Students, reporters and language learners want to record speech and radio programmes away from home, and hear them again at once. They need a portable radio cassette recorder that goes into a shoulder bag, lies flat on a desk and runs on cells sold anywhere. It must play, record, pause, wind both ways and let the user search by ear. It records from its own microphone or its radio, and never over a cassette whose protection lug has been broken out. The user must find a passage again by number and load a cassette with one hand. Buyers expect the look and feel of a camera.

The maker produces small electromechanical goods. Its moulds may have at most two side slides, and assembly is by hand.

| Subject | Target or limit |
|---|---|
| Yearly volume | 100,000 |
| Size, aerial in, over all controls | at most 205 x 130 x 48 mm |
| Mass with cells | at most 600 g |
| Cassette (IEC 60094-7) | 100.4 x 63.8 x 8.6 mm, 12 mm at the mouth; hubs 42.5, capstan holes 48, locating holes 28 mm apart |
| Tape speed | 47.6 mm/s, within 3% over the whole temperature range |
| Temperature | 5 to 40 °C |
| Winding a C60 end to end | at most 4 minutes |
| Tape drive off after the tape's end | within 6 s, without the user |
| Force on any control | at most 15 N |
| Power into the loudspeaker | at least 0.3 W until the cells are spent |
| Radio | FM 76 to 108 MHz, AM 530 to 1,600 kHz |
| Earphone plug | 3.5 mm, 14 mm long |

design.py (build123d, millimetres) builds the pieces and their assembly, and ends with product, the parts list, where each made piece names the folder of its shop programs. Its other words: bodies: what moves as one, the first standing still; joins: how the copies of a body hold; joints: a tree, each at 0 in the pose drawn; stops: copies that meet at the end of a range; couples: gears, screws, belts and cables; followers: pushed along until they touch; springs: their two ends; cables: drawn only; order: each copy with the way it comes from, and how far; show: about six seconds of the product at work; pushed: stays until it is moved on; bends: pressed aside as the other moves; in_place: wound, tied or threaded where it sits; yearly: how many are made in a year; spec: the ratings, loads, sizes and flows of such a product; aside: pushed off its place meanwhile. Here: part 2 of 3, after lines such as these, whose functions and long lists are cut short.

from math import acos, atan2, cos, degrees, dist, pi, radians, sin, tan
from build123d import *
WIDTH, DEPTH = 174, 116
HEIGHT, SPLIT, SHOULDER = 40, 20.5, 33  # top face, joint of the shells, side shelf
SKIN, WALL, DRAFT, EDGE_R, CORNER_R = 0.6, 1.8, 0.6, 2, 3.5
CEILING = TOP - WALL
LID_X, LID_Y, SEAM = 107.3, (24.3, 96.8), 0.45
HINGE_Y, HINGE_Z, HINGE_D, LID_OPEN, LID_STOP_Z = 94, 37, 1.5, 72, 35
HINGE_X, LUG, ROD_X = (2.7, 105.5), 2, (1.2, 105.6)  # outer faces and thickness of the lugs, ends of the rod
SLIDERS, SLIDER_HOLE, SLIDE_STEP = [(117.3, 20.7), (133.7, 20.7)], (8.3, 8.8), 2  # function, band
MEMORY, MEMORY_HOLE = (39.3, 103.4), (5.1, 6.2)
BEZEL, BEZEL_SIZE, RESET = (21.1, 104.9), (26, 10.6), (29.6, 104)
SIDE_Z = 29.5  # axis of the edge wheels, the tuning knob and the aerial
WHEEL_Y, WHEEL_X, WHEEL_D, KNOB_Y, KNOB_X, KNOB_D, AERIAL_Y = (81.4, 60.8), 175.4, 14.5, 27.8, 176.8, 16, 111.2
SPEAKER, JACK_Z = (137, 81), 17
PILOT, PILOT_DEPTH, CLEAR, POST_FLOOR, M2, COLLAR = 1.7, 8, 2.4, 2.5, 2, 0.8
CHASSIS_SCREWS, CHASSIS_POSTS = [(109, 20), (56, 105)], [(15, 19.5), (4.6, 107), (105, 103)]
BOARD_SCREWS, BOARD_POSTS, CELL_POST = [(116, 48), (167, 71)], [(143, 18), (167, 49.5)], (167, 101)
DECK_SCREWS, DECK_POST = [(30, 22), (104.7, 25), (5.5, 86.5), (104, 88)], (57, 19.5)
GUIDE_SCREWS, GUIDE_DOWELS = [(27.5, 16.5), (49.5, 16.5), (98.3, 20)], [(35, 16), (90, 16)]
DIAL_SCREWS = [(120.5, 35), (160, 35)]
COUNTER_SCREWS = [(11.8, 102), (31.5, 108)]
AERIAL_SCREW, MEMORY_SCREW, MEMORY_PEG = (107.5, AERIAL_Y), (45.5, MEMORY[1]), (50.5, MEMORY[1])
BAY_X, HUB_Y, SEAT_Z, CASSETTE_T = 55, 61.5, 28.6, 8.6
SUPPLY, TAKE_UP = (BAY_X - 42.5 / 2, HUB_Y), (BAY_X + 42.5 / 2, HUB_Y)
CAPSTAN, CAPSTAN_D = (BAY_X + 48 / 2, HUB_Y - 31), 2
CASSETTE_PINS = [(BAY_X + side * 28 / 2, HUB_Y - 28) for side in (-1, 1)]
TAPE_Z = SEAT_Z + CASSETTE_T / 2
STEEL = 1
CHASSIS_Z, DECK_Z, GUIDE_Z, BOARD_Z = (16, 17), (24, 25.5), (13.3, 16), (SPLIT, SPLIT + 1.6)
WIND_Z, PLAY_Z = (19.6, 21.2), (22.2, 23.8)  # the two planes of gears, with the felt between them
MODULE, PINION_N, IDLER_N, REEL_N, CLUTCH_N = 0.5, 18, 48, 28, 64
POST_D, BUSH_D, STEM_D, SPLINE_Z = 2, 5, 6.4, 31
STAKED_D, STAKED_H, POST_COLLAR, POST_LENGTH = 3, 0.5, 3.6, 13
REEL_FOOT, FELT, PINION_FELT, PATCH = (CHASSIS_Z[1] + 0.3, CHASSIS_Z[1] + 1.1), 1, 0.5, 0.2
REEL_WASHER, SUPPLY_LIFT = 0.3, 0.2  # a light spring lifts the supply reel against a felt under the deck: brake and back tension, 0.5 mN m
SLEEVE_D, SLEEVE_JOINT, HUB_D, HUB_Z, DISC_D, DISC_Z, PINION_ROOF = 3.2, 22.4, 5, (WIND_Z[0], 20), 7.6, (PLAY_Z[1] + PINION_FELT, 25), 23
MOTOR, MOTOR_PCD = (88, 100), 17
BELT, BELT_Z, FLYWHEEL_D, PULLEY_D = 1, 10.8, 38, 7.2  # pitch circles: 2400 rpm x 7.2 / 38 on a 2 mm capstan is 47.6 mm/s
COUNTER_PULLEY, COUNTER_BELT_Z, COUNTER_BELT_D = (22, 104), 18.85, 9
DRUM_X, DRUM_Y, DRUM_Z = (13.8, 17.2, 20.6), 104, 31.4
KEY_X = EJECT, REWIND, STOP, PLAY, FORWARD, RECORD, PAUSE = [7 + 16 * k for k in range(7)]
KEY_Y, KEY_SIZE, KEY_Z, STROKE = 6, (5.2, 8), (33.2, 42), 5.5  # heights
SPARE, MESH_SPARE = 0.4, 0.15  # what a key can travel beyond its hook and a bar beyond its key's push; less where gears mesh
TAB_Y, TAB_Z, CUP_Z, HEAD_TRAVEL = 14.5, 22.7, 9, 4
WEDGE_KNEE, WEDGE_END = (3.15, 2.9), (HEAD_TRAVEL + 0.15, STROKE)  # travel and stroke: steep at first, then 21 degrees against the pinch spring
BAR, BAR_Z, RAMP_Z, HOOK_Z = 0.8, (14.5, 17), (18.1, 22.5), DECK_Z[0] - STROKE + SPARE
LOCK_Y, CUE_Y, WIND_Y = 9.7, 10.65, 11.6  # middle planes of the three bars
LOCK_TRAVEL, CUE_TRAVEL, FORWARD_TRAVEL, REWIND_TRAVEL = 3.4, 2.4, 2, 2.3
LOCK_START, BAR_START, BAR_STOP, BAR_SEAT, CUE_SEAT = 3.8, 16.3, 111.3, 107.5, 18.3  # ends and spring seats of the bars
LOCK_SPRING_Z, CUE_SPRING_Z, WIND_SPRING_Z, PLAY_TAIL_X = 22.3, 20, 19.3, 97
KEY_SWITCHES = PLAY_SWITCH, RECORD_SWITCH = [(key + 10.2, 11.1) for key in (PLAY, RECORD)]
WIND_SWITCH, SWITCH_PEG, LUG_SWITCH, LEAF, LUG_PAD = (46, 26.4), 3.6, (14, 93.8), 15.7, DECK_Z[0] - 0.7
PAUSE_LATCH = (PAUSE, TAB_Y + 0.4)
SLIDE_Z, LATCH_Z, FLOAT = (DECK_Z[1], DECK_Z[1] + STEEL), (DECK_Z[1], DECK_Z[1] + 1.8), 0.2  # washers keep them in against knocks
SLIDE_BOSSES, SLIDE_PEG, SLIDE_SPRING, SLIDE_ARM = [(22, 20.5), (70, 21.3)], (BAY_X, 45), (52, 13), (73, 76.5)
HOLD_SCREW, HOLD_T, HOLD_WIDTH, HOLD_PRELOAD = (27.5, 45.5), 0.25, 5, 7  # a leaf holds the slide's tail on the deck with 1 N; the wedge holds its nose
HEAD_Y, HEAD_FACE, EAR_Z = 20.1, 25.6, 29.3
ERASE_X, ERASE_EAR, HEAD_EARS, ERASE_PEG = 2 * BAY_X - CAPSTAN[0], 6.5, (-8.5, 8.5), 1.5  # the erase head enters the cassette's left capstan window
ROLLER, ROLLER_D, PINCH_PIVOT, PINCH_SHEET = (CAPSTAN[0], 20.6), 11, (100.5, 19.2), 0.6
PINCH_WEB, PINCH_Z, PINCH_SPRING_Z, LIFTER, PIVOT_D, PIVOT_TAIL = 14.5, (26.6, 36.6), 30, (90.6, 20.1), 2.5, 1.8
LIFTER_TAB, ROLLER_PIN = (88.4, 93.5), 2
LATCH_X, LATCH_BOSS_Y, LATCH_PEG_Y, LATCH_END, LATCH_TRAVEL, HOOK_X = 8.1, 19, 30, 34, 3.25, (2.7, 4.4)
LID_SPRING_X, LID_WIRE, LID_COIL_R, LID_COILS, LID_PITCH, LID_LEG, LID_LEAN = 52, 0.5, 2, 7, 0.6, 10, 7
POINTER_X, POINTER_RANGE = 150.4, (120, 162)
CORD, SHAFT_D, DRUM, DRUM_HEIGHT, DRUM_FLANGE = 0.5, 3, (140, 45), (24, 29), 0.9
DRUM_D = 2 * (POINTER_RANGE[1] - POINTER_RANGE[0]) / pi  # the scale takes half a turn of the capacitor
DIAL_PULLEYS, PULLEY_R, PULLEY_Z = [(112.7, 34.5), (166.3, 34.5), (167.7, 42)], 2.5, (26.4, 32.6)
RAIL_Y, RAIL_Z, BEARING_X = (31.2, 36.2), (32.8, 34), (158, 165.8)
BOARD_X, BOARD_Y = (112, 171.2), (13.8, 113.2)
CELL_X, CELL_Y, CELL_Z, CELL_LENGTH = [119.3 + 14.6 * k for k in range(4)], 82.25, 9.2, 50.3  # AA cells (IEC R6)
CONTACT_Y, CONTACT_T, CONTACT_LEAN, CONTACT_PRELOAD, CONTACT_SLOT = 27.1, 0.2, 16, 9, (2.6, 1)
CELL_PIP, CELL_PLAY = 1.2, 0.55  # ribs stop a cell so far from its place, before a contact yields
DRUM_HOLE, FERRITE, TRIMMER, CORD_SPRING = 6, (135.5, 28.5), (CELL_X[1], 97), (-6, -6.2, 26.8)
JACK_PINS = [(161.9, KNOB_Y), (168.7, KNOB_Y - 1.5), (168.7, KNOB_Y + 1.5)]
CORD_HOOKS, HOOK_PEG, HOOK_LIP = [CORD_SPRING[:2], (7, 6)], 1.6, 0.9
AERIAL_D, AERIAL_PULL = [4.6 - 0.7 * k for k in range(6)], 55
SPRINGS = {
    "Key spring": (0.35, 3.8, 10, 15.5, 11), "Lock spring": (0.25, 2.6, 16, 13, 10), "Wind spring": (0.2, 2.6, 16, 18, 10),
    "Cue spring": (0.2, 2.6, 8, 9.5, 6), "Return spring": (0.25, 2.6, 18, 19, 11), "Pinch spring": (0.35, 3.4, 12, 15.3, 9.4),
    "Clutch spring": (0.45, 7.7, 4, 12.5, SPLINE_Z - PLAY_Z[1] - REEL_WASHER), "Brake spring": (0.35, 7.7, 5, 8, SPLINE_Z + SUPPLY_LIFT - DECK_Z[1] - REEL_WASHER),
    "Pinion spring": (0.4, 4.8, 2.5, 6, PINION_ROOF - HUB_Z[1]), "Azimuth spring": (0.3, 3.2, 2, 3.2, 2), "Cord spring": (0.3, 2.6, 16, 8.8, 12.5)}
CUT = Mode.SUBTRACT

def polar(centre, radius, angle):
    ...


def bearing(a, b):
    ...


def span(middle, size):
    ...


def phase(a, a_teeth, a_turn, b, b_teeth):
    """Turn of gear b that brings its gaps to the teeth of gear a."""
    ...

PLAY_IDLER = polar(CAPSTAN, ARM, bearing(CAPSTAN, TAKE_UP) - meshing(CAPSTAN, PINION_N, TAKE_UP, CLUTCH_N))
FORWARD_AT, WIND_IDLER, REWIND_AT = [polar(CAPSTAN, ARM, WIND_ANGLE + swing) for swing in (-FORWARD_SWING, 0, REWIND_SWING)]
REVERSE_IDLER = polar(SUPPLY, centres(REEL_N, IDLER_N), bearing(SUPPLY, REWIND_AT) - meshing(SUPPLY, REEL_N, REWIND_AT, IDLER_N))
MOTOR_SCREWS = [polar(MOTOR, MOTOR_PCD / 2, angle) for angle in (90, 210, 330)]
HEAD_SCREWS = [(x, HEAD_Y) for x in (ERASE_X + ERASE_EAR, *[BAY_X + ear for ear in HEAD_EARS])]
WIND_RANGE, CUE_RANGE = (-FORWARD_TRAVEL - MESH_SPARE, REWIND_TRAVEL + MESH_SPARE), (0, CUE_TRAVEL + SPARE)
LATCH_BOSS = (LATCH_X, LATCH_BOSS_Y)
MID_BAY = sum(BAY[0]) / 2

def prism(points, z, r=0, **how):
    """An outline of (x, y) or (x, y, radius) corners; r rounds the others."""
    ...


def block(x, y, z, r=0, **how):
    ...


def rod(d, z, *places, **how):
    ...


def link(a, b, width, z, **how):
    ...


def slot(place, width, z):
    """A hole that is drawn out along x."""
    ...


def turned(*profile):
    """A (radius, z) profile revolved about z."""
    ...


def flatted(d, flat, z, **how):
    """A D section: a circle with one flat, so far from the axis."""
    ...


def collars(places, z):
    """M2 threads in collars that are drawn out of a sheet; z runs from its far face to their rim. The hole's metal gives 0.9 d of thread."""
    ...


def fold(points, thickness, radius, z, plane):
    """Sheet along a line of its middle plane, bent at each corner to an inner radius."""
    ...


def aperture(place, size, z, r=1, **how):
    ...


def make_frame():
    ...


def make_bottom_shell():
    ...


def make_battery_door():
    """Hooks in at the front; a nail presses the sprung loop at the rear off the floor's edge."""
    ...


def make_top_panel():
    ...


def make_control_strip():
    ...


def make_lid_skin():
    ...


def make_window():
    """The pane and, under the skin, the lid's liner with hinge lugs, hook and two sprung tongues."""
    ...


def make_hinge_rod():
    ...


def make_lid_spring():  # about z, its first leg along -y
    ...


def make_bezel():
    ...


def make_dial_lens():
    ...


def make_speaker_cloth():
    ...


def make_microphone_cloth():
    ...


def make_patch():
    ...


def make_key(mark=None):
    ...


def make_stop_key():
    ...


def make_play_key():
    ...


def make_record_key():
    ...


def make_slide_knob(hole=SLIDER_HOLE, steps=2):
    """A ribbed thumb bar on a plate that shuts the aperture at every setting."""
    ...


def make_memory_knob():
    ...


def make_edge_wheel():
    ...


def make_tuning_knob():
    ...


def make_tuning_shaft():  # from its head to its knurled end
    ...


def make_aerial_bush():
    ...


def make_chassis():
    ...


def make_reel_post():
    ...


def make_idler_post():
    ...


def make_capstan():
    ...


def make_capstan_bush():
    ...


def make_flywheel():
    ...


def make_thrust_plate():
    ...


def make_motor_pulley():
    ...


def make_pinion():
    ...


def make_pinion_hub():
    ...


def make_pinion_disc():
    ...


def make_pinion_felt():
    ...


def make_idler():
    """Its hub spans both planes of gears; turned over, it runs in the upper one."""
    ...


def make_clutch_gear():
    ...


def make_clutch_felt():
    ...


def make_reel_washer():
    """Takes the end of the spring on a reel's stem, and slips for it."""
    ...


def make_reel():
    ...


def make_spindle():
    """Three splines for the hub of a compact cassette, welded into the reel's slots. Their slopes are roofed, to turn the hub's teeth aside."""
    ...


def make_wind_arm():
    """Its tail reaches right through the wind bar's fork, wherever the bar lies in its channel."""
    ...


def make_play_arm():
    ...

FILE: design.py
def make_key_guide():
    front, rear, end = LOCK_Y - 0.5, WIND_Y + 0.5, BAR_SEAT + SPRINGS["Lock spring"][4]
    x, cups = (LOCK_START - 1.2, end + WALL), [(key, KEY_Y) for key in KEY_X]
    with BuildPart() as p:
        block(x, (2.3, rear + 1.1), GUIDE_Z)
        block(x, (front - 1, front), (GUIDE_Z[1], BAR_Z[1]))
        block(x, (front, rear + 1.1), (GUIDE_Z[1], CHASSIS_Z[1]))
        for screw in GUIDE_SCREWS:
            block(span(screw[0], 5.6), (rear, screw[1] + 3), GUIDE_Z, 1)
        for dowel in GUIDE_DOWELS:
            block(span(dowel[0], 4.4), (rear, dowel[1] + 2.2), GUIDE_Z, 1)
        rod(2, (GUIDE_Z[1], CHASSIS_Z[1] - 0.1), *GUIDE_DOWELS)
        block((LOCK_START, BAR_STOP), (front, rear), (BAR_Z[0], BAR_Z[1]), mode=CUT)
        block((BAR_STOP + 1.5, end), (front, rear), (BAR_Z[0], BAR_Z[1]), mode=CUT)
        # stops and spring seats of the bars
        seat = CUE_SEAT - SPRINGS["Cue spring"][4]
        block((seat - 1.5, BAR_START), (CUE_Y - BAR / 2, rear), (BAR_Z[0], BAR_Z[1] - 0.3))
        block((seat - 1.5, seat), (CUE_Y - BAR / 2, rear + 1.1), (BAR_Z[1] - 0.3, CUE_SPRING_Z + 1.6), draft=DRAFT)
        block((end - 0.02, end + WALL), (front - 1.5, rear + 1.1), (GUIDE_Z[1], DECK_Z[0]), draft=DRAFT)
        # spring cups, with a web between them that keeps the channel straight
        block((KEY_X[0], KEY_X[-1]), span(KEY_Y, 1.2), (GUIDE_Z[0], CUP_Z), draft=DRAFT)
        rod(6.8, (GUIDE_Z[0], CUP_Z - 1.6), *cups, draft=DRAFT)
        rod(4.4, (GUIDE_Z[1], CUP_Z), *cups, draft=DRAFT, mode=CUT)
        for cup in cups:
            aperture(cup, (STEEL + 0.2, 2.4), (CUP_Z - 2, CUP_Z), 0, mode=CUT)
        rod(CLEAR, GUIDE_Z, *GUIDE_SCREWS[:2], mode=CUT)
        slot(GUIDE_SCREWS[2], CLEAR, GUIDE_Z)
    return p.part


def make_key_stem():
    """A spring tang that stops on the case's floor, a tab for the bars, a wedge for what slides on the deck, a tang for the key."""
    (front, rear), (left, right) = span(KEY_Y, 4), span(KEY_Y, 2.2)
    seat, foot, nose = CUP_Z + SPRINGS["Key spring"][4], WALL + STROKE, rear + WEDGE_END[0]
    knee, top = (rear + WEDGE_KNEE[0], SLIDE_Z[1] + WEDGE_KNEE[1], 1.5), KEY_Z[1] - 2
    with BuildPart() as p:
        prism([(front, seat), (left, seat), (left, foot, 0.3), (right, foot, 0.3), (right, seat), (rear, seat), (rear, TAB_Z, 0.5), (TAB_Y, TAB_Z, 0.3), (TAB_Y, DECK_Z[0], 0.3),
               (rear, DECK_Z[0], 0.5), (rear, SLIDE_Z[1]), knee, (nose, SLIDE_Z[1] + WEDGE_END[1]), (nose, KEY_Z[0], 0.5), (rear, KEY_Z[0]), (rear, top, 0.5), (front, top, 0.5)],
              span(0, STEEL), plane=Plane.YZ)
    return p.part


UNDER_DECK, LEAD_IN = DECK_Z[0] - 0.25, 0.35


def comb(x, *teeth):
    """A bar that stands on edge, with teeth on its upper side."""
    for corners in ([(x[0], BAR_Z[0]), (x[1], BAR_Z[0]), (x[1], BAR_Z[1]), (x[0], BAR_Z[1])], *teeth):
        prism(corners, span(0, BAR), plane=Plane.XZ)


def tooth(x0, x1, top=RAMP_Z[1]):
    return [(x0, BAR_Z[1]), (x1, BAR_Z[1]), (x1, top, 0.4), (x0, top, 0.4)]


def ramp(key, shift, back=2, knee=0):
    """The key's tab pushes the bar aside by shift; a knee takes up so much of it first, and leaves a flatter slope for the load."""
    way, (foot, top) = 1 if shift > 0 else -1, RAMP_Z
    edge = key + way * STEEL / 2
    return [(edge - shift, BAR_Z[1]), (edge - shift, foot), *[(edge - way * knee, top - 1.3)] * bool(knee), (edge + way * LEAD_IN, top), (edge + way * back, top, 0.4), (edge + way * back, BAR_Z[1])]


def cam(key, shift, gap):
    """A slanted slot: the tab drives the bar aside by shift as it goes down, and back as it rises. At rest it has a gap behind it."""
    way, start, end, lag = 1 if shift > 0 else -1, 0.6, 4, 0.4
    push, pull = [key + side * way * STEEL / 2 for side in (1, -1)]
    flat, far, post = push + way * 2.1, pull - shift - way * 0.1, pull - shift - way * 1.6
    return ([(push - shift, BAR_Z[1]), (push - shift, TAB_Z - end - lag), (push + way * 0.1, TAB_Z - start - lag), (flat, TAB_Z - start - lag, 0.4), (flat, BAR_Z[1])],
            [(far, BAR_Z[1]), (far, DECK_Z[0] - end), (pull - way * gap, DECK_Z[0] - start), (pull - way * gap, UNDER_DECK), (post, UNDER_DECK, 0.4), (post, BAR_Z[1])])


def hook(key, peak, hold):
    """The tab pushes the bar aside by peak, and once caught keeps it off its home by hold. The hook's back bears on the deck."""
    edge = key + STEEL / 2
    return [(edge - hold, BAR_Z[1]), (edge - hold, HOOK_Z), (edge - peak, HOOK_Z), (edge - peak, HOOK_Z + 0.2), (edge + LEAD_IN, RAMP_Z[1] + 0.35),
            (edge + LEAD_IN, UNDER_DECK, 0.4), (edge + 2, UNDER_DECK, 0.4), (edge + 2, BAR_Z[1])]


def tang(x, z, length):
    return [(x, z - 0.7), (x + length, z - 0.7, 0.4), (x + length, z + 0.7, 0.4), (x, z + 0.7)]


def make_lock_bar():
    """Play and record hold it further aside than the winding keys' hooks reach, so cue and review don't latch.
    Record's hook is the deepest: it stays down while play is pressed, and throws a latched play out."""
    with BuildPart() as p:
        comb((LOCK_START, BAR_STOP - LOCK_TRAVEL - SPARE), ramp(EJECT, LOCK_TRAVEL, 0.9), ramp(STOP, LOCK_TRAVEL), hook(REWIND, 1.3, 0.4), hook(FORWARD, 1.3, 0.4),
             hook(PLAY, 2.4, 1.6), hook(RECORD, 3.05, 1.6), tooth(BAR_SEAT - 2, BAR_SEAT, UNDER_DECK), tang(BAR_SEAT, LOCK_SPRING_Z, 5.8))
    return p.part


def make_cue_bar():
    """Rewind, fast forward and pause push it to the left, and its fork swings the play arm out."""
    left, right = span(PLAY_TAIL_X, 2.6)
    with BuildPart() as p:
        comb((BAR_START + CUE_RANGE[1], BAR_STOP), *[ramp(key, -CUE_TRAVEL, 1.2, 0.9) for key in (REWIND, FORWARD, PAUSE)], tooth(left - 1.6, left, 19.8), tooth(right, right + 1.6, 19.8),
             tooth(33, 35, UNDER_DECK), tooth(91, 92.6, UNDER_DECK), tooth(CUE_SEAT, REWIND - 1), tang(CUE_SEAT, CUE_SPRING_Z, -3))
        block(span(CAPSTAN[0] + CUE_RANGE[1] / 2, 11), (-1, 1), (CHASSIS_Z[1] - 0.2, BAR_Z[1]), mode=CUT)  # passes under the wind arm's tail
    return p.part


def make_wind_bar():
    """Rewind drives it to the right and back, fast forward to the left and back; a light spring takes up the play, and its flats block the keys that conflict.
    One fork swings the wind arm, the other works the wind switch."""
    left, right = span(CAPSTAN[0], 2.55)
    with BuildPart() as p:
        comb((BAR_START - WIND_RANGE[0], BAR_STOP - WIND_RANGE[1]), *cam(REWIND, REWIND_TRAVEL, 0.1), *cam(FORWARD, -FORWARD_TRAVEL - 0.05, 0), tooth(left - 1.6, left, 19), tooth(right, right + 1.6, 19),
             *[tooth(*span(WIND_SWITCH[0] + side * 1.2, 1.6), 21) for side in (-1, 1)], *[tooth(*span(RECORD + side * 2.05, 2.3)) for side in (-1, 1)],
             tooth(BAR_SEAT - 1.7, BAR_SEAT, 20.8), tang(BAR_SEAT, WIND_SPRING_Z, 6.8))
        block((left, right), (-1, 1), (CHASSIS_Z[1] - 0.2, BAR_Z[1]), mode=CUT)
    return p.part

def make_deck():
    """The floor of the cassette bay. It covers the gears, guides the key stems and carries the lid."""
    (under, top), wall = DECK_Z, HINGE_Y + LID_COIL_R + LID_WIRE / 2
    fitted, travel = SPRINGS["Return spring"][4], HEAD_TRAVEL + SPARE
    with BuildPart() as p:
        block((HINGE_X[0], LID_X), (2.3, wall + 2), DECK_Z, 1)
        block((40, 72), (wall - 0.05, wall + 2), (top, LID_STOP_Z), draft=DRAFT)  # stops the open lid
        block(span(BAY_X, 8), span(wall + 1, 1.2), (under, CHASSIS_Z[1]), draft=DRAFT)  # the stop's foot on the chassis
        for x in (HINGE_X[0] + LUG / 2, HINGE_X[1] - LUG / 2):
            block(span(x, LUG + 0.2), span(HINGE_Y, 4.2), (top, HINGE_Z + 2), draft=DRAFT)
        fillet(p.edges().filter_by(Axis.X).group_by(Axis.Z)[-1], 1.5)
        rod(HINGE_D + 0.1, (0, LID_X), (HINGE_Y, HINGE_Z), plane=Plane.YZ, mode=CUT)
        # seats and locating pins of the cassette
        rod(3.5, (top, SEAT_Z), (16, 32), (101, 33), (9, 86), (102, 84))
        rod(3.9, (top, SEAT_Z + 2), *CASSETTE_PINS, draft=DRAFT)
        rod(3.8, (SEAT_Z + 2, SEAT_Z + 4), *CASSETTE_PINS, draft=25)
        rod(1.7, (under, SEAT_Z + 2), *CASSETTE_PINS, draft=DRAFT, mode=CUT)
        rod(13, (under, WIND_Z[1] + SUPPLY_LIFT + FELT), SUPPLY)  # the brake's face
        rod(10, (WIND_Z[1], under), SUPPLY, mode=CUT)
        rod(STEM_D + 0.6, DECK_Z, SUPPLY, mode=CUT)
        rod(10.5, DECK_Z, TAKE_UP, mode=CUT)
        rod(4.6, (under, CHASSIS_Z[1]), *DECK_SCREWS, DECK_POST, draft=DRAFT)
        rod(PILOT + 0.08, (CHASSIS_Z[1], under), *DECK_SCREWS, DECK_POST, draft=DRAFT, mode=CUT)
        # guides and spring seats of the head slide and the latch
        for places, z in ((SLIDE_BOSSES, SLIDE_Z), ([LATCH_BOSS], LATCH_Z)):
            rod(3.6, (top, z[1] + FLOAT), *places)
            rod(4.6, (under, under - 4.2), *places, draft=1)
            rod(PILOT, (under - 4.2, z[1] + FLOAT), *places, mode=CUT)
        rod(3, (top, top + 1.2), SLIDE_PEG, (LATCH_X, LATCH_PEG_Y))
        block((SLIDE_ARM[0] - 1.3, SLIDE_ARM[0] - 0.05), (7.2, 9.4), (top, top + 1.2))  # takes the slide's side thrust
        rod(4.6, (under, under - 5), HOLD_SCREW, draft=1)
        rod(PILOT, (under - 5, top), HOLD_SCREW, mode=CUT)
        for side in (-1, 1):  # ribs keep the leaf and the switches from turning
            aperture((HOLD_SCREW[0], HOLD_SCREW[1] + side * (HOLD_WIDTH / 2 + 0.65)), (6, 1.2), (top, top + 1), 0)
            for (x, y), half in ((PLAY_SWITCH, 2.5), (RECORD_SWITCH, 2.5), (LUG_SWITCH, 3.5)):
                block(span(x + side * (half + 0.53), 1), (y - 2.2, y + 1.1), (top, top + 1))
        for x, y in (SLIDE_SPRING, (LATCH_X, LATCH_END)):
            block(span(x, 2.9), (y - 0.2, y + fitted), DECK_Z, mode=CUT)
            block(span(x, 2.9), (y + fitted, y + fitted + 1.5), (top, top + 1.9))
        for x in KEY_X:
            block(span(x, STEEL + 0.2), (KEY_Y - 2.1, KEY_Y + 2.2 + HEAD_TRAVEL), DECK_Z, mode=CUT)
        guide = (under, TAB_Z - STROKE + 0.4)
        for x in KEY_X[:-1]:
            block(span(x, 1.4), (TAB_Y + 0.1, TAB_Y + 1.4), guide, draft=DRAFT)
        for x in (REWIND, FORWARD):  # cheeks take the bars' side thrust at the tab's tip
            block(span(x, 3.6), (TAB_Y - 2, TAB_Y + 1.6), guide, draft=DRAFT)
            block(span(x, STEEL + 0.25), (TAB_Y - 3, TAB_Y + 0.15), guide[::-1], draft=0.5, mode=CUT)
        block((LIFTER_TAB[0] - 0.7, LIFTER_TAB[1] + 1.1), (PINCH_WEB - 1.2, PINCH_WEB + travel + 0.4), DECK_Z, mode=CUT)
        for x, y in [PINCH_PIVOT] + HEAD_SCREWS:
            link((x, y), (x, y + travel), 3.7, DECK_Z, mode=CUT)
        aperture(PAUSE_LATCH, (3.4, 3.4), DECK_Z, 0, mode=CUT)
        rod(DISC_D + 1, DECK_Z, CAPSTAN, mode=CUT)
        rod(11, (under, under + 0.5), CAPSTAN, mode=CUT)
        block(span(CAPSTAN[0], 9), (23.85, 25.05), (under, WIND_Z[0]), draft=DRAFT)  # keeps the wires off the pinion
        rod(26, DECK_Z, MOTOR, mode=CUT)
        rod(6, DECK_Z, CHASSIS_SCREWS[0], CHASSIS_POSTS[0], mode=CUT)
        rod(5, (under, LUG_PAD), LUG_SWITCH)
        rod(CLEAR, (LUG_PAD, top), *KEY_SWITCHES, LUG_SWITCH, mode=CUT)
    return p.part


def guide_slot(boss, d, travel, z):
    """A slot that starts and ends on a round guide of the deck."""
    link((boss[0], boss[1] - 0.1), (boss[0], boss[1] - travel + 0.1), d + 0.2, z, mode=CUT)


def make_head_slide():
    z, (x, y), lug, start = SLIDE_Z, SLIDE_SPRING, ROLLER[0], KEY_Y + 2
    seat, notch = PINCH_WEB - PINCH_SHEET - SPRINGS["Pinch spring"][4], PLAY_SWITCH[0] + 3
    (left, right), front = SLIDE_ARM, seat - 2.2
    with BuildPart() as p:
        prism([(18.3, 12.5), (PLAY - 2.5, 12.5), (PLAY - 2.5, start), (PLAY + 2.5, start), (PLAY + 2.5, 14), (notch, 14, 0.6), (notch, 12.5, 0.6), (left, 12.5), (left, front),
               (right, front, 0), (right, PINCH_WEB), (PINCH_PIVOT[0] + 4, PINCH_WEB), (PINCH_PIVOT[0] + 4, 24.5), (60, 24.5), (60, 48), (47, 48), (47, 24.5), (18.3, 24.5)], z, 0.8)
        fold([(right, z[0] + STEEL / 2), (lug, z[0] + STEEL / 2), (lug, PINCH_SPRING_Z + 2)], STEEL, STEEL, (-seat, -front), Plane.XZ)
        prism(tang(seat, PINCH_SPRING_Z, 5.9), span(lug, STEEL), plane=Plane.YZ)  # carries the pinch spring and stops the arm
        for boss, d in zip(SLIDE_BOSSES, (4, 3.6)):  # the peg guides, with the deck's rib or the right boss
            guide_slot(boss, d, HEAD_TRAVEL + SPARE, z)
        guide_slot(SLIDE_PEG, 3, HEAD_TRAVEL + SPARE, z)
        block(span(x, 3.8), (y, y + 12.8), z, mode=CUT)  # window of the return spring, with its tang
        block(span(x, 1.4), (y, y + 6.2), z)
        collars(HEAD_SCREWS, (z[1], z[0] - COLLAR))
        rod(PIVOT_TAIL + 0.05, z, PINCH_PIVOT, mode=CUT)
        rod(ERASE_PEG + 0.05, z, (ERASE_X - 1, HEAD_Y), mode=CUT)
    return p.part


def make_slide_leaf():
    """Screwed to the deck; its knee rides on the tail of the head slide."""
    (x, y), low = HOLD_SCREW, DECK_Z[1] + HOLD_T / 2
    knee = (SLIDE_PEG[0] - 5, SLIDE_Z[1] + HOLD_T / 2 - 0.02)
    with BuildPart() as p:
        fold([(x - 3, low), (x + 3.5, low), (x + 6, low + 2), knee, polar(knee, 2, 20)], HOLD_T, 1.2, span(-y, HOLD_WIDTH), Plane.XZ)
        rod(CLEAR, (DECK_Z[1], low + 1), HOLD_SCREW, mode=CUT)
    return p.part


def make_pinch_arm():
    t, (low, high), (left, right), web = PINCH_SHEET, PINCH_Z, LIFTER_TAB, PINCH_WEB - PINCH_SHEET / 2
    with BuildPart() as p:
        for (x, y), hole, width in ((ROLLER, ROLLER_PIN - 0.05, 4.2), (PINCH_PIVOT, PIVOT_D + 0.1, 4.8)):
            fold([(y, low + t / 2), (web, low + t / 2), (web, high - t / 2), (y, high - t / 2)], t, t, span(x, width), Plane.YZ)
            for cheek in ((low, low + t), (high - t, high)):
                rod(width, cheek, (x, y))
            rod(hole, PINCH_Z, (x, y), mode=CUT)
        block((ROLLER[0], PINCH_PIVOT[0]), span(web, t), (low + 3 * t, high - 3 * t))
        prism([(left, 21.5), (right, 21.5), (right, low + 3 * t), (left - 4.5, low + 3 * t), (left, SLIDE_Z[0] + 0.6)], span(-web, t), plane=Plane.XZ)  # the play arm presses here
    return p.part


def make_pinch_pin():
    """A shoulder rivet; the slide's upper face is z = 0."""
    head, r, tail = PINCH_Z[1] + 0.1 - SLIDE_Z[1], PIVOT_D / 2, PIVOT_TAIL / 2
    with BuildPart() as p:
        turned((0, head + 0.7), (1.8, head + 0.7), (2.1, head + 0.4), (2.1, head), (r, head), (r, 0), (tail, 0), (tail, -STEEL), (STAKED_D / 2, -STEEL), (STAKED_D / 2, -STEEL - STAKED_H), (0, -STEEL - STAKED_H))
    return p.part


def make_roller_pin():
    """Knurled under its head, which lies on z = 0."""
    r, tip = ROLLER_PIN / 2, PINCH_Z[0] - PINCH_Z[1]
    with BuildPart() as p:
        turned((0, 0.6), (1.4, 0.6), (1.7, 0.3), (1.7, 0), (r, 0), (r, tip + 0.15), (r - 0.15, tip), (0, tip))
    return p.part


def make_lid_latch():
    z, (left, right), nose = LATCH_Z, span(LATCH_X, 6.8), KEY_Y + 2 + WEDGE_END[0] - LATCH_TRAVEL
    with BuildPart() as p:
        prism([(left, nose), (right, nose), (right, LATCH_END), (HOOK_X[0], LATCH_END), (HOOK_X[0], 32.1), (left, 32.1), (left, 30.6), (HOOK_X[0], 30.6), (HOOK_X[0], 21), (left, 17)], z)
        block(HOOK_X, (32.1, LATCH_END), (z[1], 32.4), draft=DRAFT)
        prism([(30.8, 30.4), (32.6, 30.4), (32.6, 32.4), (32.2, 32.4), (30.8, 30.9)], (HOOK_X[0] + 0.1, HOOK_X[1] - 0.1), plane=Plane.YZ)
        block(span(LATCH_X, 1.4), (LATCH_END, LATCH_END + 6.5), (z[0], z[0] + 1.3))
        guide_slot(LATCH_BOSS, 3.6, LATCH_TRAVEL + SPARE, z)
        guide_slot((LATCH_X, LATCH_PEG_Y), 3, LATCH_TRAVEL + SPARE, z)
    return p.part


def make_spring(name):
    wire, outer, _, _, fitted = SPRINGS[name]
    with BuildPart() as p:
        rod(outer, (0, fitted))
        rod(outer - 2 * wire, (0, fitted), mode=CUT)
    return p.part


def make_dial_base():
    z = (BOARD_Z[1], BOARD_Z[1] + 1.5)
    stop = POINTER_RANGE[0] - 3.5
    with BuildPart() as p:
        prism([(110.2, 31.5), (156.5, 31.5), (156.5, 24.5), (167, 24.5), (167, 31), (171, 31), (171, 44.7), (164.5, 44.7), (164.5, 38.6), (110.2, 38.6)], z, 1)
        rod(3, z, JACK_PINS[0], mode=CUT)
        rod(4, (z[1], PULLEY_Z[0] - 0.1), *DIAL_PULLEYS, draft=2)
        rod(2.1, (PULLEY_Z[0] - 0.1, RAIL_Z[0]), *DIAL_PULLEYS, draft=0.5)
        rod(1.98, RAIL_Z, *DIAL_PULLEYS)
        for x in (BEARING_X[0] + 1, BEARING_X[1] - 1):
            block(span(x, 2.1), span(KNOB_Y, 5.8), (z[1], SIDE_Z + 2.7), draft=DRAFT)
        rod(SHAFT_D + 0.1, (BEARING_X[0] - 1, BEARING_X[1] + 1), (KNOB_Y, SIDE_Z), plane=Plane.YZ, mode=CUT)
        block((stop - 1.5, stop + 0.07), (37, 38.6), (z[1], 30.9), draft=DRAFT)  # the pointer's left stop
        rod(4.4, (z[1], z[1] + 3.6), *DIAL_SCREWS, draft=1)
        rod(PILOT, (z[0], z[1] + 3.6), *DIAL_SCREWS, mode=CUT)
    return p.part


def make_dial_rail():
    stop = POINTER_RANGE[1] + 0.85
    with BuildPart() as p:
        prism([(109.5, RAIL_Y[0]), (171, RAIL_Y[0]), (171, 44.7, 1), (stop, 44.7, 1), (stop, RAIL_Y[1]), (109.5, RAIL_Y[1])], RAIL_Z)
        rod(2.1, RAIL_Z, *DIAL_PULLEYS[1:], mode=CUT)
        slot(DIAL_PULLEYS[0], 2.1, RAIL_Z)
    return p.part


def make_dial_pulley():
    half, groove = (PULLEY_Z[1] - PULLEY_Z[0]) / 2, (SHAFT_D + CORD) / 2
    root, rim = PULLEY_R - CORD / 2, PULLEY_R + 0.7
    with BuildPart() as p:
        turned((1.15, -half), (2.1, -half), (2.1, groove - 1.35), (rim, groove - 1.35), (rim, groove - 0.55), (root, groove - 0.3), (root, groove + 0.3), (rim, groove + 0.55), (rim, half), (1.15, half))
    return p.part


def make_pointer():
    front, rear, (under, over) = RAIL_Y[0] - 0.12, RAIL_Y[1] + 0.12, (RAIL_Z[0] - 0.12, RAIL_Z[1] + 0.12)
    with BuildPart() as p:
        prism([(front - 1, over + 1), (rear + 1.9, over + 1), (rear + 1.9, 30.2), (rear, 30.2), (rear, under - 1), (rear - 2, under - 1), (rear - 2, under), (rear, under), (rear, over),
               (front, over), (front, RAIL_Z[0]), (front - 1, RAIL_Z[0])], span(0, 1.7), plane=Plane.YZ)
        block((-3.5, 0), (rear, rear + 1.9), (30.2, over + 1))
    return p.part


def make_dial_drum():
    barrel, (low, high), lip = (DRUM_D - CORD) / 2, DRUM_HEIGHT, DRUM_FLANGE
    with BuildPart() as p:
        turned((0, low), (barrel + 1.1, low), (barrel + 1.1, low + lip), (barrel, low + lip), (barrel, high - lip), (barrel + 1.1, high - lip), (barrel + 1.1, high), (barrel - 1.2, high),
               (barrel - 1.3, low + 1.2), (3.4, low + 1.2), (3.3, high), (0, high))
        flatted(4.1, 1.55, (low, high - 1), mode=CUT)  # on the capacitor's 4 mm flatted shaft
        rod(M2 + 0.2, (low, high), mode=CUT)
        block((-1, 1), (barrel - 2, barrel + 2), (high, low + 2), mode=CUT)  # the cord's ends come in here
        for x, y in CORD_HOOKS:  # hooks of the cord's spring and of its other end, their lips cored through the floor
            back, tip = y - HOOK_PEG, y - HOOK_PEG - HOOK_LIP
            prism([(back, low + 1.2), (y, low + 1.2), (y, high), (tip, high), (tip, high - HOOK_LIP), (back, high - HOOK_LIP)], span(x, HOOK_PEG), plane=Plane.YZ)
            block(span(x, HOOK_PEG), (tip, back), (low, low + 1.2), mode=CUT)
    return p.part


CONTACTS = [(x, CELL_Y + side * CONTACT_Y) for side in (-1, 1) for x in CELL_X]


def make_board():
    with BuildPart() as p:
        block(BOARD_X, BOARD_Y, (0, 1.6), 1)
        rod(CLEAR, (0, 1.6), *BOARD_SCREWS, *BOARD_POSTS, CELL_POST, *DIAL_SCREWS, mode=CUT)
        rod(DRUM_HOLE, (0, 1.6), DRUM, mode=CUT)
        with BuildSketch(), Locations(*CONTACTS):
            SlotOverall(*CONTACT_SLOT)
        extrude(amount=1.6, mode=CUT)
    return p.part


def make_cell_contact():
    """Hangs from the board, backed by the bay's roof, and leans toward +y. The shortest AA cell (49.2) bends it 0.6, the longest 1.25."""
    knee = polar((0, CELL_Z + 7.3), 7.5, CONTACT_LEAN - 90)
    with BuildPart() as p:
        fold([(0, BOARD_Z[0]), (0, CELL_Z + 7.3), knee, polar(knee, 2.6, -90 - 2 * CONTACT_LEAN)], CONTACT_T, 1.2, span(0, 5), Plane.YZ)
        block(span(0, CONTACT_SLOT[0] - 0.3), span(0, CONTACT_T), (BOARD_Z[0], BOARD_Z[1] + 0.8))
    return p.part


# ---- Bought parts
def make_screw(d, length, head, height):
    with BuildPart() as p:
        turned((0, -length), (0.3 * d, -length), (d / 2, 0.4 - length), (d / 2, 0), (head / 2, 0), (head / 2, height / 2), (head / 3, height), (0, height))
    return p.part


def make_ring(outer, bore, height):
    with BuildPart() as p:
        rod(outer, (0, height))
        if bore:
            rod(bore, (0, height), mode=CUT)
    return p.part


def make_belt(a, a_d, b, b_d):
    with BuildPart() as p:
        for grow, mode in ((BELT, Mode.ADD), (-BELT, CUT)):
            turn, lean = bearing(a, b), degrees(acos((a_d - b_d) / 2 / dist(a, b)))
            ends = [[polar(c, (d + grow) / 2, turn + angle) for angle in angles] for c, d, angles in ((a, a_d, (lean, 180, -lean)), (b, b_d, (-lean, 0, lean)))]
            with BuildSketch(Plane.XY.offset(-BELT / 2)):
                with BuildLine():
                    ThreePointArc(*ends[0]), Line(ends[0][2], ends[1][0]), ThreePointArc(*ends[1]), Line(ends[1][2], ends[0][0])
                make_face()
            extrude(amount=BELT, dir=(0, 0, 1), mode=mode)
    return p.part


def make_motor():
    with BuildPart() as p:
        rod(25, (CHASSIS_Z[1], CHASSIS_Z[1] + 10), MOTOR)
        rod(6.2, (CHASSIS_Z[1], CHASSIS_Z[0] - 0.5), MOTOR)
        rod(2.06, (CHASSIS_Z[0] - 0.5, CHASSIS_Z[1] + 5), MOTOR, mode=CUT)
        rod(M2, (CHASSIS_Z[1], CHASSIS_Z[1] + 3), *MOTOR_SCREWS, mode=CUT)
    return p.part


def make_head(width, ears, peg=0):
    """It stands on a foot under its right ear, and on a spring under the other, or on a peg."""
    foot = EAR_Z - SPRINGS["Azimuth spring"][4] - 0.8
    holes = [(x, HEAD_Y) for x in ears]
    with BuildPart() as p:
        back = HEAD_FACE - 10
        block(span(0, width), (back, HEAD_FACE), span(TAPE_Z, 8.4))
        rod(20, span(TAPE_Z, 8.4), (0, back), mode=Mode.INTERSECT)
        link((min(-1, *ears), HEAD_Y), holes[-1], 4.2, (EAR_Z - 0.8, EAR_Z))
        rod(4, (foot, EAR_Z), holes[-1])
        if peg:
            rod(4, (foot, EAR_Z), (-1, HEAD_Y))
            rod(peg, (foot - 0.8, foot), (-1, HEAD_Y))
        rod(2.2, (foot, EAR_Z), *holes, mode=CUT)
        rod(0.8, (-back, 1.2 - back), (-1.5, TAPE_Z), (1.5, TAPE_Z), plane=Plane.XZ)
    return p.part


def make_pinch_roller():
    with BuildPart() as p:
        rod(ROLLER_D, span(TAPE_Z, 6))
        rod(4, (PINCH_Z[0] + PINCH_SHEET + 0.1, TAPE_Z))
        rod(2.06, PINCH_Z, mode=CUT)
    return p.part

def make_counter():
    with BuildPart() as p:
        block((9, 34), (98.6, 110.5), (20.2, 35), 0.5)
        block((DRUM_X[0] - 1.7, DRUM_X[2] + 1.7), span(DRUM_Y, 10), (DRUM_Z - 5, 35), mode=CUT)
        rod(1.5, (10, 24), (DRUM_Y, DRUM_Z), plane=Plane.YZ)
        rod(4.6, (CHASSIS_Z[1], 21), *COUNTER_SCREWS)
        rod(PILOT, (CHASSIS_Z[1], 24), *COUNTER_SCREWS, mode=CUT)
        rod(2.1, (20, 24), COUNTER_PULLEY, mode=CUT)
        aperture(RESET, (4, 5.8), (29, 35), 0.7, mode=CUT)
    return p.part


def make_counter_pulley():
    root, rim, (under, over) = (COUNTER_BELT_D - BELT) / 2, COUNTER_BELT_D / 2 + 0.6, span(COUNTER_BELT_Z, BELT + 0.2)
    with BuildPart() as p:
        turned((0, 17.6), (rim, 17.6), (rim, under), (root, under), (root, over), (rim, over), (rim, 20.1), (1, 20.1), (1, 23.9), (0, 23.9))
    return p.part


def make_box(size, z, r=0.3):
    with BuildPart() as p:
        aperture((0, 0), size, z, r)
    return p.part


def make_leaf_switch():
    with BuildPart() as p:
        aperture((0, 0), (5, 5), (0, 5.5), 0.3)
        rod(PILOT, (0, 5.5), mode=CUT)
    return p.part


def make_wind_switch():
    with BuildPart() as p:
        add(make_leaf_switch())
        block(span(0, 3), (2, SWITCH_PEG + 1.2), (0, 2))
        rod(1.5, (-STEEL, 0), (0, SWITCH_PEG))
    return p.part


def make_switch_leaf():
    with BuildPart() as p:
        block(span(0, 0.1), (-LEAF, -2.5), (1.3, 2.8))
    return p.part


def make_lug_switch():
    with BuildPart() as p:
        aperture((0, 0), (7, 4.4), (DECK_Z[1], 34.2), 0.3)
        rod(PILOT, (DECK_Z[1], 30.4), mode=CUT)
        block((-1.6, 1.6), (-3, 1.3), (30.4, 33.5), mode=CUT)
    return p.part


def make_lug_feeler():
    """Ramped above and below: a cassette pushes it back on the way in, and again on the way out of an open lug recess."""
    with BuildPart() as p:
        prism([(-3.2, 30.5), (-1.1, 30.5), (-1.1, 33.4), (-3.2, 33.4), (-4.7, 32.05), (-4.7, 31.85)], (-1.5, 1.5), plane=Plane.YZ)
    return p.part


def make_pause_latch():
    with BuildPart() as p:
        aperture(PAUSE_LATCH, (6, 6), (2.6, GUIDE_Z[0]), 0.5)
        link(GUIDE_SCREWS[2], PAUSE_LATCH, 4, (GUIDE_Z[0] - 1, GUIDE_Z[0]))
        rod(CLEAR, (3, GUIDE_Z[0]), GUIDE_SCREWS[2], mode=CUT)
        aperture(PAUSE_LATCH, (3.2, 3.2), (4 - SPARE, GUIDE_Z[0]), 0, mode=CUT)
    return p.part


def make_pause_plunger():
    with BuildPart() as p:
        aperture(PAUSE_LATCH, (3, 3), (4 + STROKE, DECK_Z[0] + 1), 0)
        block(span(PAUSE, STEEL - 0.04), (0, TAB_Y), (TAB_Z, DECK_Z[0]), mode=CUT)
    return p.part


def make_slide_switch(size, z, travel):
    with BuildPart() as p:
        aperture((0, 0), size, z, 0.3)
        aperture((0, 0), (2.1, 2 + travel), (z[1] - 3, z[1]), 0, mode=CUT)
    return p.part


def make_memory_switch():
    ear, peg = [(x - MEMORY[0], 0) for x, _ in (MEMORY_SCREW, MEMORY_PEG)]
    with BuildPart() as p:
        add(make_slide_switch((5, 8), (29.5, 34), SLIDE_STEP))
        link((4, 0), peg, 4.6, (30, 31))
        rod(1.55, (30, 31), peg, mode=CUT)
        rod(CLEAR, (30, 31), ear, mode=CUT)
    return p.part


def make_potentiometer():  # its shaft lies along x
    with BuildPart() as p:
        block((165, 171), span(0, 9.6), (BOARD_Z[1], SIDE_Z + 5), 0.5)
        rod(4.06, (165.6, 171), (0, SIDE_Z), plane=Plane.YZ, mode=CUT)
    return p.part


def make_flatted_shaft(plain, tapped=0):
    with BuildPart() as p:
        rod(4, (-plain, 0))
        flatted(4, 1.5, (0, 4))
        if tapped:
            rod(M2, (4, 4 - tapped), mode=CUT)
    return p.part


def make_tuning_capacitor():
    with BuildPart() as p:
        aperture((0, 0), (16, 16), (BOARD_Z[0] - 9, BOARD_Z[0]), 1)
        rod(4.06, (BOARD_Z[0] - 6, BOARD_Z[0]), mode=CUT)
    return p.part


def make_ferrite_aerial():
    z = BOARD_Z[0] - 6.5
    with BuildPart() as p:
        rod(8, (-21, 21), (0, z), plane=Plane.YZ)
        rod(9.4, (3, 15), (0, z), plane=Plane.YZ)
        for x in (-5, 18):
            aperture((x, 0), (3, 5), (z, BOARD_Z[0]), 0)
    return p.part


def make_jack():
    with BuildPart() as p:
        block((158.5, 171.2), span(KNOB_Y, 7), (JACK_Z - 3.5, BOARD_Z[0]), 0.3)
        rod(5, (171, WIDTH), (KNOB_Y, JACK_Z), plane=Plane.YZ)
        rod(3.6, (159, WIDTH), (KNOB_Y, JACK_Z), plane=Plane.YZ, mode=CUT)  # for a 3.5 mm plug, 14 long
    return p.part


def make_lamp():
    with BuildPart() as p:
        rod(3.8, (BOARD_Z[1], HEIGHT - 3.7))
        rod(3, (HEIGHT - 3.7, HEIGHT + 0.5))
        fillet(p.edges().sort_by(Axis.Z)[-1], 1.4)
    return p.part


def make_speaker():
    with BuildPart() as p:
        turned((0, -11.5), (11, -11.5), (11, -6.5), (13, -6.5), (23, -2), (25, -2), (25, 0), (22.5, 0), (6, -4.5), (2, -3), (0, -3))
    return p.part


def make_aerial():  # along z, from its fixing hole
    end = WIDTH + 1.8 - AERIAL_SCREW[0]
    with BuildPart() as p:
        rod(AERIAL_D[0], (4, end))
        block((-2, 2), (-0.8, 0.8), (-2.5, 4))
        rod(CLEAR, (-1, 1), plane=Plane.XZ, mode=CUT)
        rod(AERIAL_D[1] + 0.06, (6, end), mode=CUT)
    return p.part


def make_aerial_tip():
    with BuildPart() as p:
        turned((0, -60), (AERIAL_D[-1] / 2, -60), (AERIAL_D[-1] / 2, 0), (2.8, 0), (2.8, 2.8), (3.9, 2.8), (4.2, 3.1), (4.2, 5), (3.7, 5.5), (0, 5.5))
    return p.part


def make_cell():
    with BuildPart() as p:
        turned((0, 0), (6.75, 0), (7.15, 0.5), (7.15, 48.6), (6.75, CELL_LENGTH - CELL_PIP), (2.55, CELL_LENGTH - CELL_PIP), (2.55, CELL_LENGTH), (0, CELL_LENGTH))
    return p.part


def at(place, z=0, turn=0):
    return Pos(*place, z) * Rot(0, 0, turn)


def along_x(x, y, z):
    return Pos(x, y, z) * Plane.YZ.location


def along_y(x, y, z):
    return Pos(x, y, z) * Rot(-90, 0, 0)


def upward(place, z):
    """A screw that goes in from below."""
    return Pos(*place, z) * Rot(180, 0, 0)


LID_SPRING_PLACE = along_x(LID_SPRING_X + LID_COILS * LID_PITCH + 0.2, HINGE_Y, HINGE_Z) * Rot(0, 0, 90 + LID_LEAN) * Rot(180, 0, 0)

if __name__ == "__main__":
    here = Location()
    tapping = {length: make_screw(2.2, length, 4.2, 1.83) for length in (6.5, 9.5)}
    machine = {length: make_screw(M2, length, 4, 1.6) for length in (3, 5, 6)}
    spring = {name: make_spring(name) for name in SPRINGS}
    key, stem, idler, reel, spindle, post = make_key(), make_key_stem(), make_idler(), make_reel(), make_spindle(), make_reel_post()
    knob, wheel, pulley, contact, cell, lamp = make_slide_knob(), make_edge_wheel(), make_dial_pulley(), make_cell_contact(), make_cell(), make_lamp()
    pot, pot_shaft, leaf_switch, leaf = make_potentiometer(), make_flatted_shaft(6.7), make_leaf_switch(), make_switch_leaf()
    washer, drum, lever = make_ring(5, 2.2, 0.3), make_ring(9.4, 1.6, 3.1), make_box((2, 2), (26.2, CEILING - 0.2), 0)
    mid_gear, mid_pulley = (WIND_Z[0] + PLAY_Z[1]) / 2, sum(PULLEY_Z) / 2
    play_turn = phase(CAPSTAN, PINION_N, 0, PLAY_IDLER, IDLER_N)
    take_up_turn = phase(FORWARD_AT, IDLER_N, phase(CAPSTAN, PINION_N, 0, FORWARD_AT, IDLER_N), TAKE_UP, REEL_N)
    reverse_turn = phase(REWIND_AT, IDLER_N, phase(CAPSTAN, PINION_N, 0, REWIND_AT, IDLER_N), REVERSE_IDLER, IDLER_N)
    supply_turn = phase(REVERSE_IDLER, IDLER_N, reverse_turn, SUPPLY, REEL_N)
    reels = [at(place, z, want + (turn - want + 180 / REEL_N) % (360 / REEL_N) - 180 / REEL_N) for place, z, turn, want in ((SUPPLY, SUPPLY_LIFT, supply_turn, 100), (TAKE_UP, 0, take_up_turn, 0))]
    felt, reel_washer = make_clutch_felt(), make_reel_washer()
    thumbs = [SLIDERS[0], (SLIDERS[1][0], SLIDERS[1][1] - SLIDE_STEP), (MEMORY[0], MEMORY[1] - SLIDE_STEP / 2)]
    switches = [at(place, DECK_Z[1], -90) for place in KEY_SWITCHES]
    tubes = [along_x(WIDTH + 1.8 - 60, AERIAL_Y, SIDE_Z) * make_ring(outer, inner + 0.06, 60) for outer, inner in zip(AERIAL_D[1:], AERIAL_D[2:])]
    guides = [(boss, SLIDE_Z[1] + FLOAT) for boss in SLIDE_BOSSES] + [(LATCH_BOSS, LATCH_Z[1] + FLOAT)]
    assembly = Compound(children=[
        here * make_frame(),  # Frame-1
        here * make_bottom_shell(),  # Bottom shell-1
        Pos(MID_BAY, CELL_Y) * make_battery_door(),  # Battery door-1
        here * make_top_panel(),  # Top panel-1
        here * make_control_strip(),  # Control strip-1
        here * make_lid_skin(),  # Lid skin-1
        here * make_window(),  # Window-1
        along_x(ROD_X[0], HINGE_Y, HINGE_Z) * make_hinge_rod(),  # Hinge rod-1
        LID_SPRING_PLACE * make_lid_spring(),  # Lid spring-1
        here * make_bezel(),  # Bezel-1
        here * make_dial_lens(),  # Dial lens-1
        here * make_speaker_cloth(),  # Speaker cloth-1
        here * make_microphone_cloth(),  # Microphone cloth-1
        here * make_patch(),  # Patch-1
        *[Pos(x, KEY_Y) * key for x in (EJECT, REWIND, FORWARD, PAUSE)],  # Key
        Pos(STOP, KEY_Y) * make_stop_key(),  # Stop key-1
        Pos(PLAY, KEY_Y) * make_play_key(),  # Play key-1
        Pos(RECORD, KEY_Y) * make_record_key(),  # Record key-1
        *[at(place) * knob for place in thumbs[:2]],  # Slide knob
        at(thumbs[2]) * make_memory_knob(),  # Memory knob-1
        *[along_x(WHEEL_X, y, SIDE_Z) * wheel for y in WHEEL_Y],  # Edge wheel
        along_x(KNOB_X, KNOB_Y, SIDE_Z) * make_tuning_knob(),  # Tuning knob-1
        along_x(BEARING_X[0], KNOB_Y, SIDE_Z) * make_tuning_shaft(),  # Tuning shaft-1
        along_x(WIDTH, AERIAL_Y, SIDE_Z) * make_aerial_bush(),  # Aerial bush-1
        here * make_chassis(),  # Chassis-1
        *[at(place, CHASSIS_Z[1]) * post for place in (SUPPLY, TAKE_UP)],  # Reel post
        at(REVERSE_IDLER, CHASSIS_Z[1]) * make_idler_post(),  # Idler post-1
        at(CAPSTAN) * make_capstan(),  # Capstan-1
        at(CAPSTAN) * make_capstan_bush(),  # Capstan bush-1
        at(CAPSTAN) * make_flywheel(),  # Flywheel-1
        at(CAPSTAN) * make_pinion(),  # Pinion-1
        at(CAPSTAN) * make_pinion_hub(),  # Pinion hub-1
        at(CAPSTAN) * make_pinion_disc(),  # Pinion disc-1
        at(CAPSTAN, PLAY_Z[1]) * make_pinion_felt(),  # Pinion felt-1
        here * make_thrust_plate(),  # Thrust plate-1
        at(MOTOR, BELT_Z) * make_motor_pulley(),  # Motor pulley-1
        at(PLAY_IDLER, mid_gear, play_turn) * Rot(180, 0, 0) * idler,  # Idler-1
        at(WIND_IDLER, mid_gear, phase(CAPSTAN, PINION_N, 0, WIND_IDLER, IDLER_N)) * idler,  # Idler-2
        at(REVERSE_IDLER, mid_gear, reverse_turn) * idler,  # Idler-3
        at(TAKE_UP, 0, phase(PLAY_IDLER, IDLER_N, play_turn, TAKE_UP, CLUTCH_N)) * make_clutch_gear(),  # Clutch gear-1
        *[place * Pos(0, 0, WIND_Z[1]) * felt for place in reels],  # Clutch felt
        *[at(place, z) * reel_washer for place, z in ((SUPPLY, DECK_Z[1]), (TAKE_UP, PLAY_Z[1]))],  # Reel washer
        *[place * reel for place in reels],  # Reel
        *[place * Pos(0, 0, SPLINE_Z) * spindle for place in reels],  # Spindle
        here * make_wind_arm(),  # Wind arm-1
        here * make_play_arm(),  # Play arm-1
        here * make_key_guide(),  # Key guide-1
        *[Pos(x, 0) * stem for x in KEY_X],  # Key stem
        Pos(0, LOCK_Y) * make_lock_bar(),  # Lock bar-1
        Pos(0, CUE_Y) * make_cue_bar(),  # Cue bar-1
        Pos(0, WIND_Y) * make_wind_bar(),  # Wind bar-1
        here * make_deck(),  # Deck-1
        here * make_head_slide(),  # Head slide-1
        here * make_slide_leaf(),  # Slide leaf-1
        here * make_pinch_arm(),  # Pinch arm-1
        at(PINCH_PIVOT, SLIDE_Z[1]) * make_pinch_pin(),  # Pinch pin-1
        at(ROLLER, PINCH_Z[1]) * make_roller_pin(),  # Roller pin-1
        here * make_lid_latch(),  # Lid latch-1
        *[Pos(x, KEY_Y, CUP_Z) * spring["Key spring"] for x in KEY_X],  # Key spring
        along_x(BAR_SEAT, LOCK_Y, LOCK_SPRING_Z) * spring["Lock spring"],  # Lock spring-1
        along_x(BAR_SEAT, WIND_Y, WIND_SPRING_Z) * spring["Wind spring"],  # Wind spring-1
        along_x(CUE_SEAT - SPRINGS["Cue spring"][4], CUE_Y, CUE_SPRING_Z) * spring["Cue spring"],  # Cue spring-1
        along_y(*SLIDE_SPRING, DECK_Z[1] + 0.5) * spring["Return spring"],  # Return spring-1
        along_y(LATCH_X, LATCH_END, DECK_Z[1] + 0.65) * spring["Return spring"],  # Return spring-2
        along_y(ROLLER[0], PINCH_WEB - PINCH_SHEET - SPRINGS["Pinch spring"][4], PINCH_SPRING_Z) * spring["Pinch spring"],  # Pinch spring-1
        at(TAKE_UP, PLAY_Z[1] + REEL_WASHER) * spring["Clutch spring"],  # Clutch spring-1
        at(SUPPLY, DECK_Z[1] + REEL_WASHER) * spring["Brake spring"],  # Brake spring-1
        at(CAPSTAN, HUB_Z[1]) * spring["Pinion spring"],  # Pinion spring-1
        at(HEAD_SCREWS[1], SLIDE_Z[1]) * spring["Azimuth spring"],  # Azimuth spring-1
        Pos(*DRUM) * along_y(*CORD_SPRING) * spring["Cord spring"],  # Cord spring-1
        here * make_dial_base(),  # Dial base-1
        here * make_dial_rail(),  # Dial rail-1
        *[at(place, mid_pulley) * Rot(flip, 0, 0) * pulley for place, flip in zip(DIAL_PULLEYS, (0, 0, 180))],  # Dial pulley
        Pos(POINTER_X, 0) * make_pointer(),  # Pointer-1
        at(DRUM) * make_dial_drum(),  # Dial drum-1
        Pos(0, 0, BOARD_Z[0]) * make_board(),  # Board-1
        *[at(place, 0, 180 * (place[1] > CELL_Y)) * contact for place in CONTACTS],  # Cell contact

        *[Pos(x, CELL_Y, CELL_Z) * Rot(90 + 180 * k, 0, 0) * Pos(0, 0, -CELL_LENGTH / 2) * cell for k, x in enumerate(CELL_X)],  # Cell
        here * make_motor(),  # Motor-1
        at(MOTOR, BELT_Z - 2) * make_ring(2, 0, 13.1),  # Motor shaft-1
        Pos(0, 0, BELT_Z) * make_belt(CAPSTAN, FLYWHEEL_D, MOTOR, PULLEY_D),  # Main belt-1
        Pos(0, 0, COUNTER_BELT_Z) * make_belt(TAKE_UP, COUNTER_BELT_D, COUNTER_PULLEY, COUNTER_BELT_D),  # Counter belt-1
        Pos(BAY_X, 0) * make_head(11, HEAD_EARS),  # Record head-1
        Pos(ERASE_X, 0) * make_head(8, [ERASE_EAR], ERASE_PEG),  # Erase head-1
        at(ROLLER) * make_pinch_roller(),  # Pinch roller-1
        here * make_counter(),  # Counter-1
        at(COUNTER_PULLEY) * make_counter_pulley(),  # Counter pulley-1
        *[along_x(x - 1.55, DRUM_Y, DRUM_Z) * drum for x in DRUM_X],  # Counter drum
        at(RESET) * make_box((3.8, 5.6), (31, HEIGHT - 0.2), 0.7),  # Reset button-1
        *[place * leaf_switch for place in switches],  # Leaf switch
        *[place * leaf for place in switches],  # Switch leaf
        at(WIND_SWITCH, CHASSIS_Z[1]) * make_wind_switch(),  # Wind switch-1
        at(WIND_SWITCH, CHASSIS_Z[1]) * leaf,  # Wind leaf-1
        at(LUG_SWITCH) * make_lug_switch(),  # Lug switch-1
        at(LUG_SWITCH) * make_lug_feeler(),  # Lug feeler-1
        here * make_pause_latch(),  # Pause latch-1
        here * make_pause_plunger(),  # Pause plunger-1
        at((SLIDERS[0][0], SLIDERS[0][1] - SLIDE_STEP / 2)) * make_slide_switch((7, 10), (BOARD_Z[1], 29.1), SLIDE_STEP),  # Function switch-1
        at(thumbs[0]) * lever,  # Function lever-1
        at(SLIDERS[1]) * make_slide_switch((7, 12), (BOARD_Z[1], 29.1), 2 * SLIDE_STEP),  # Band switch-1
        at(thumbs[1]) * lever,  # Band lever-1
        at(MEMORY) * make_memory_switch(),  # Memory switch-1
        at(thumbs[2]) * make_box((2, 2), (31.1, CEILING - 0.2), 0),  # Memory lever-1
        *[Pos(0, y) * pot for y in WHEEL_Y],  # Potentiometer
        *[along_x(WHEEL_X - 3, y, SIDE_Z) * pot_shaft for y in WHEEL_Y],  # Potentiometer shaft
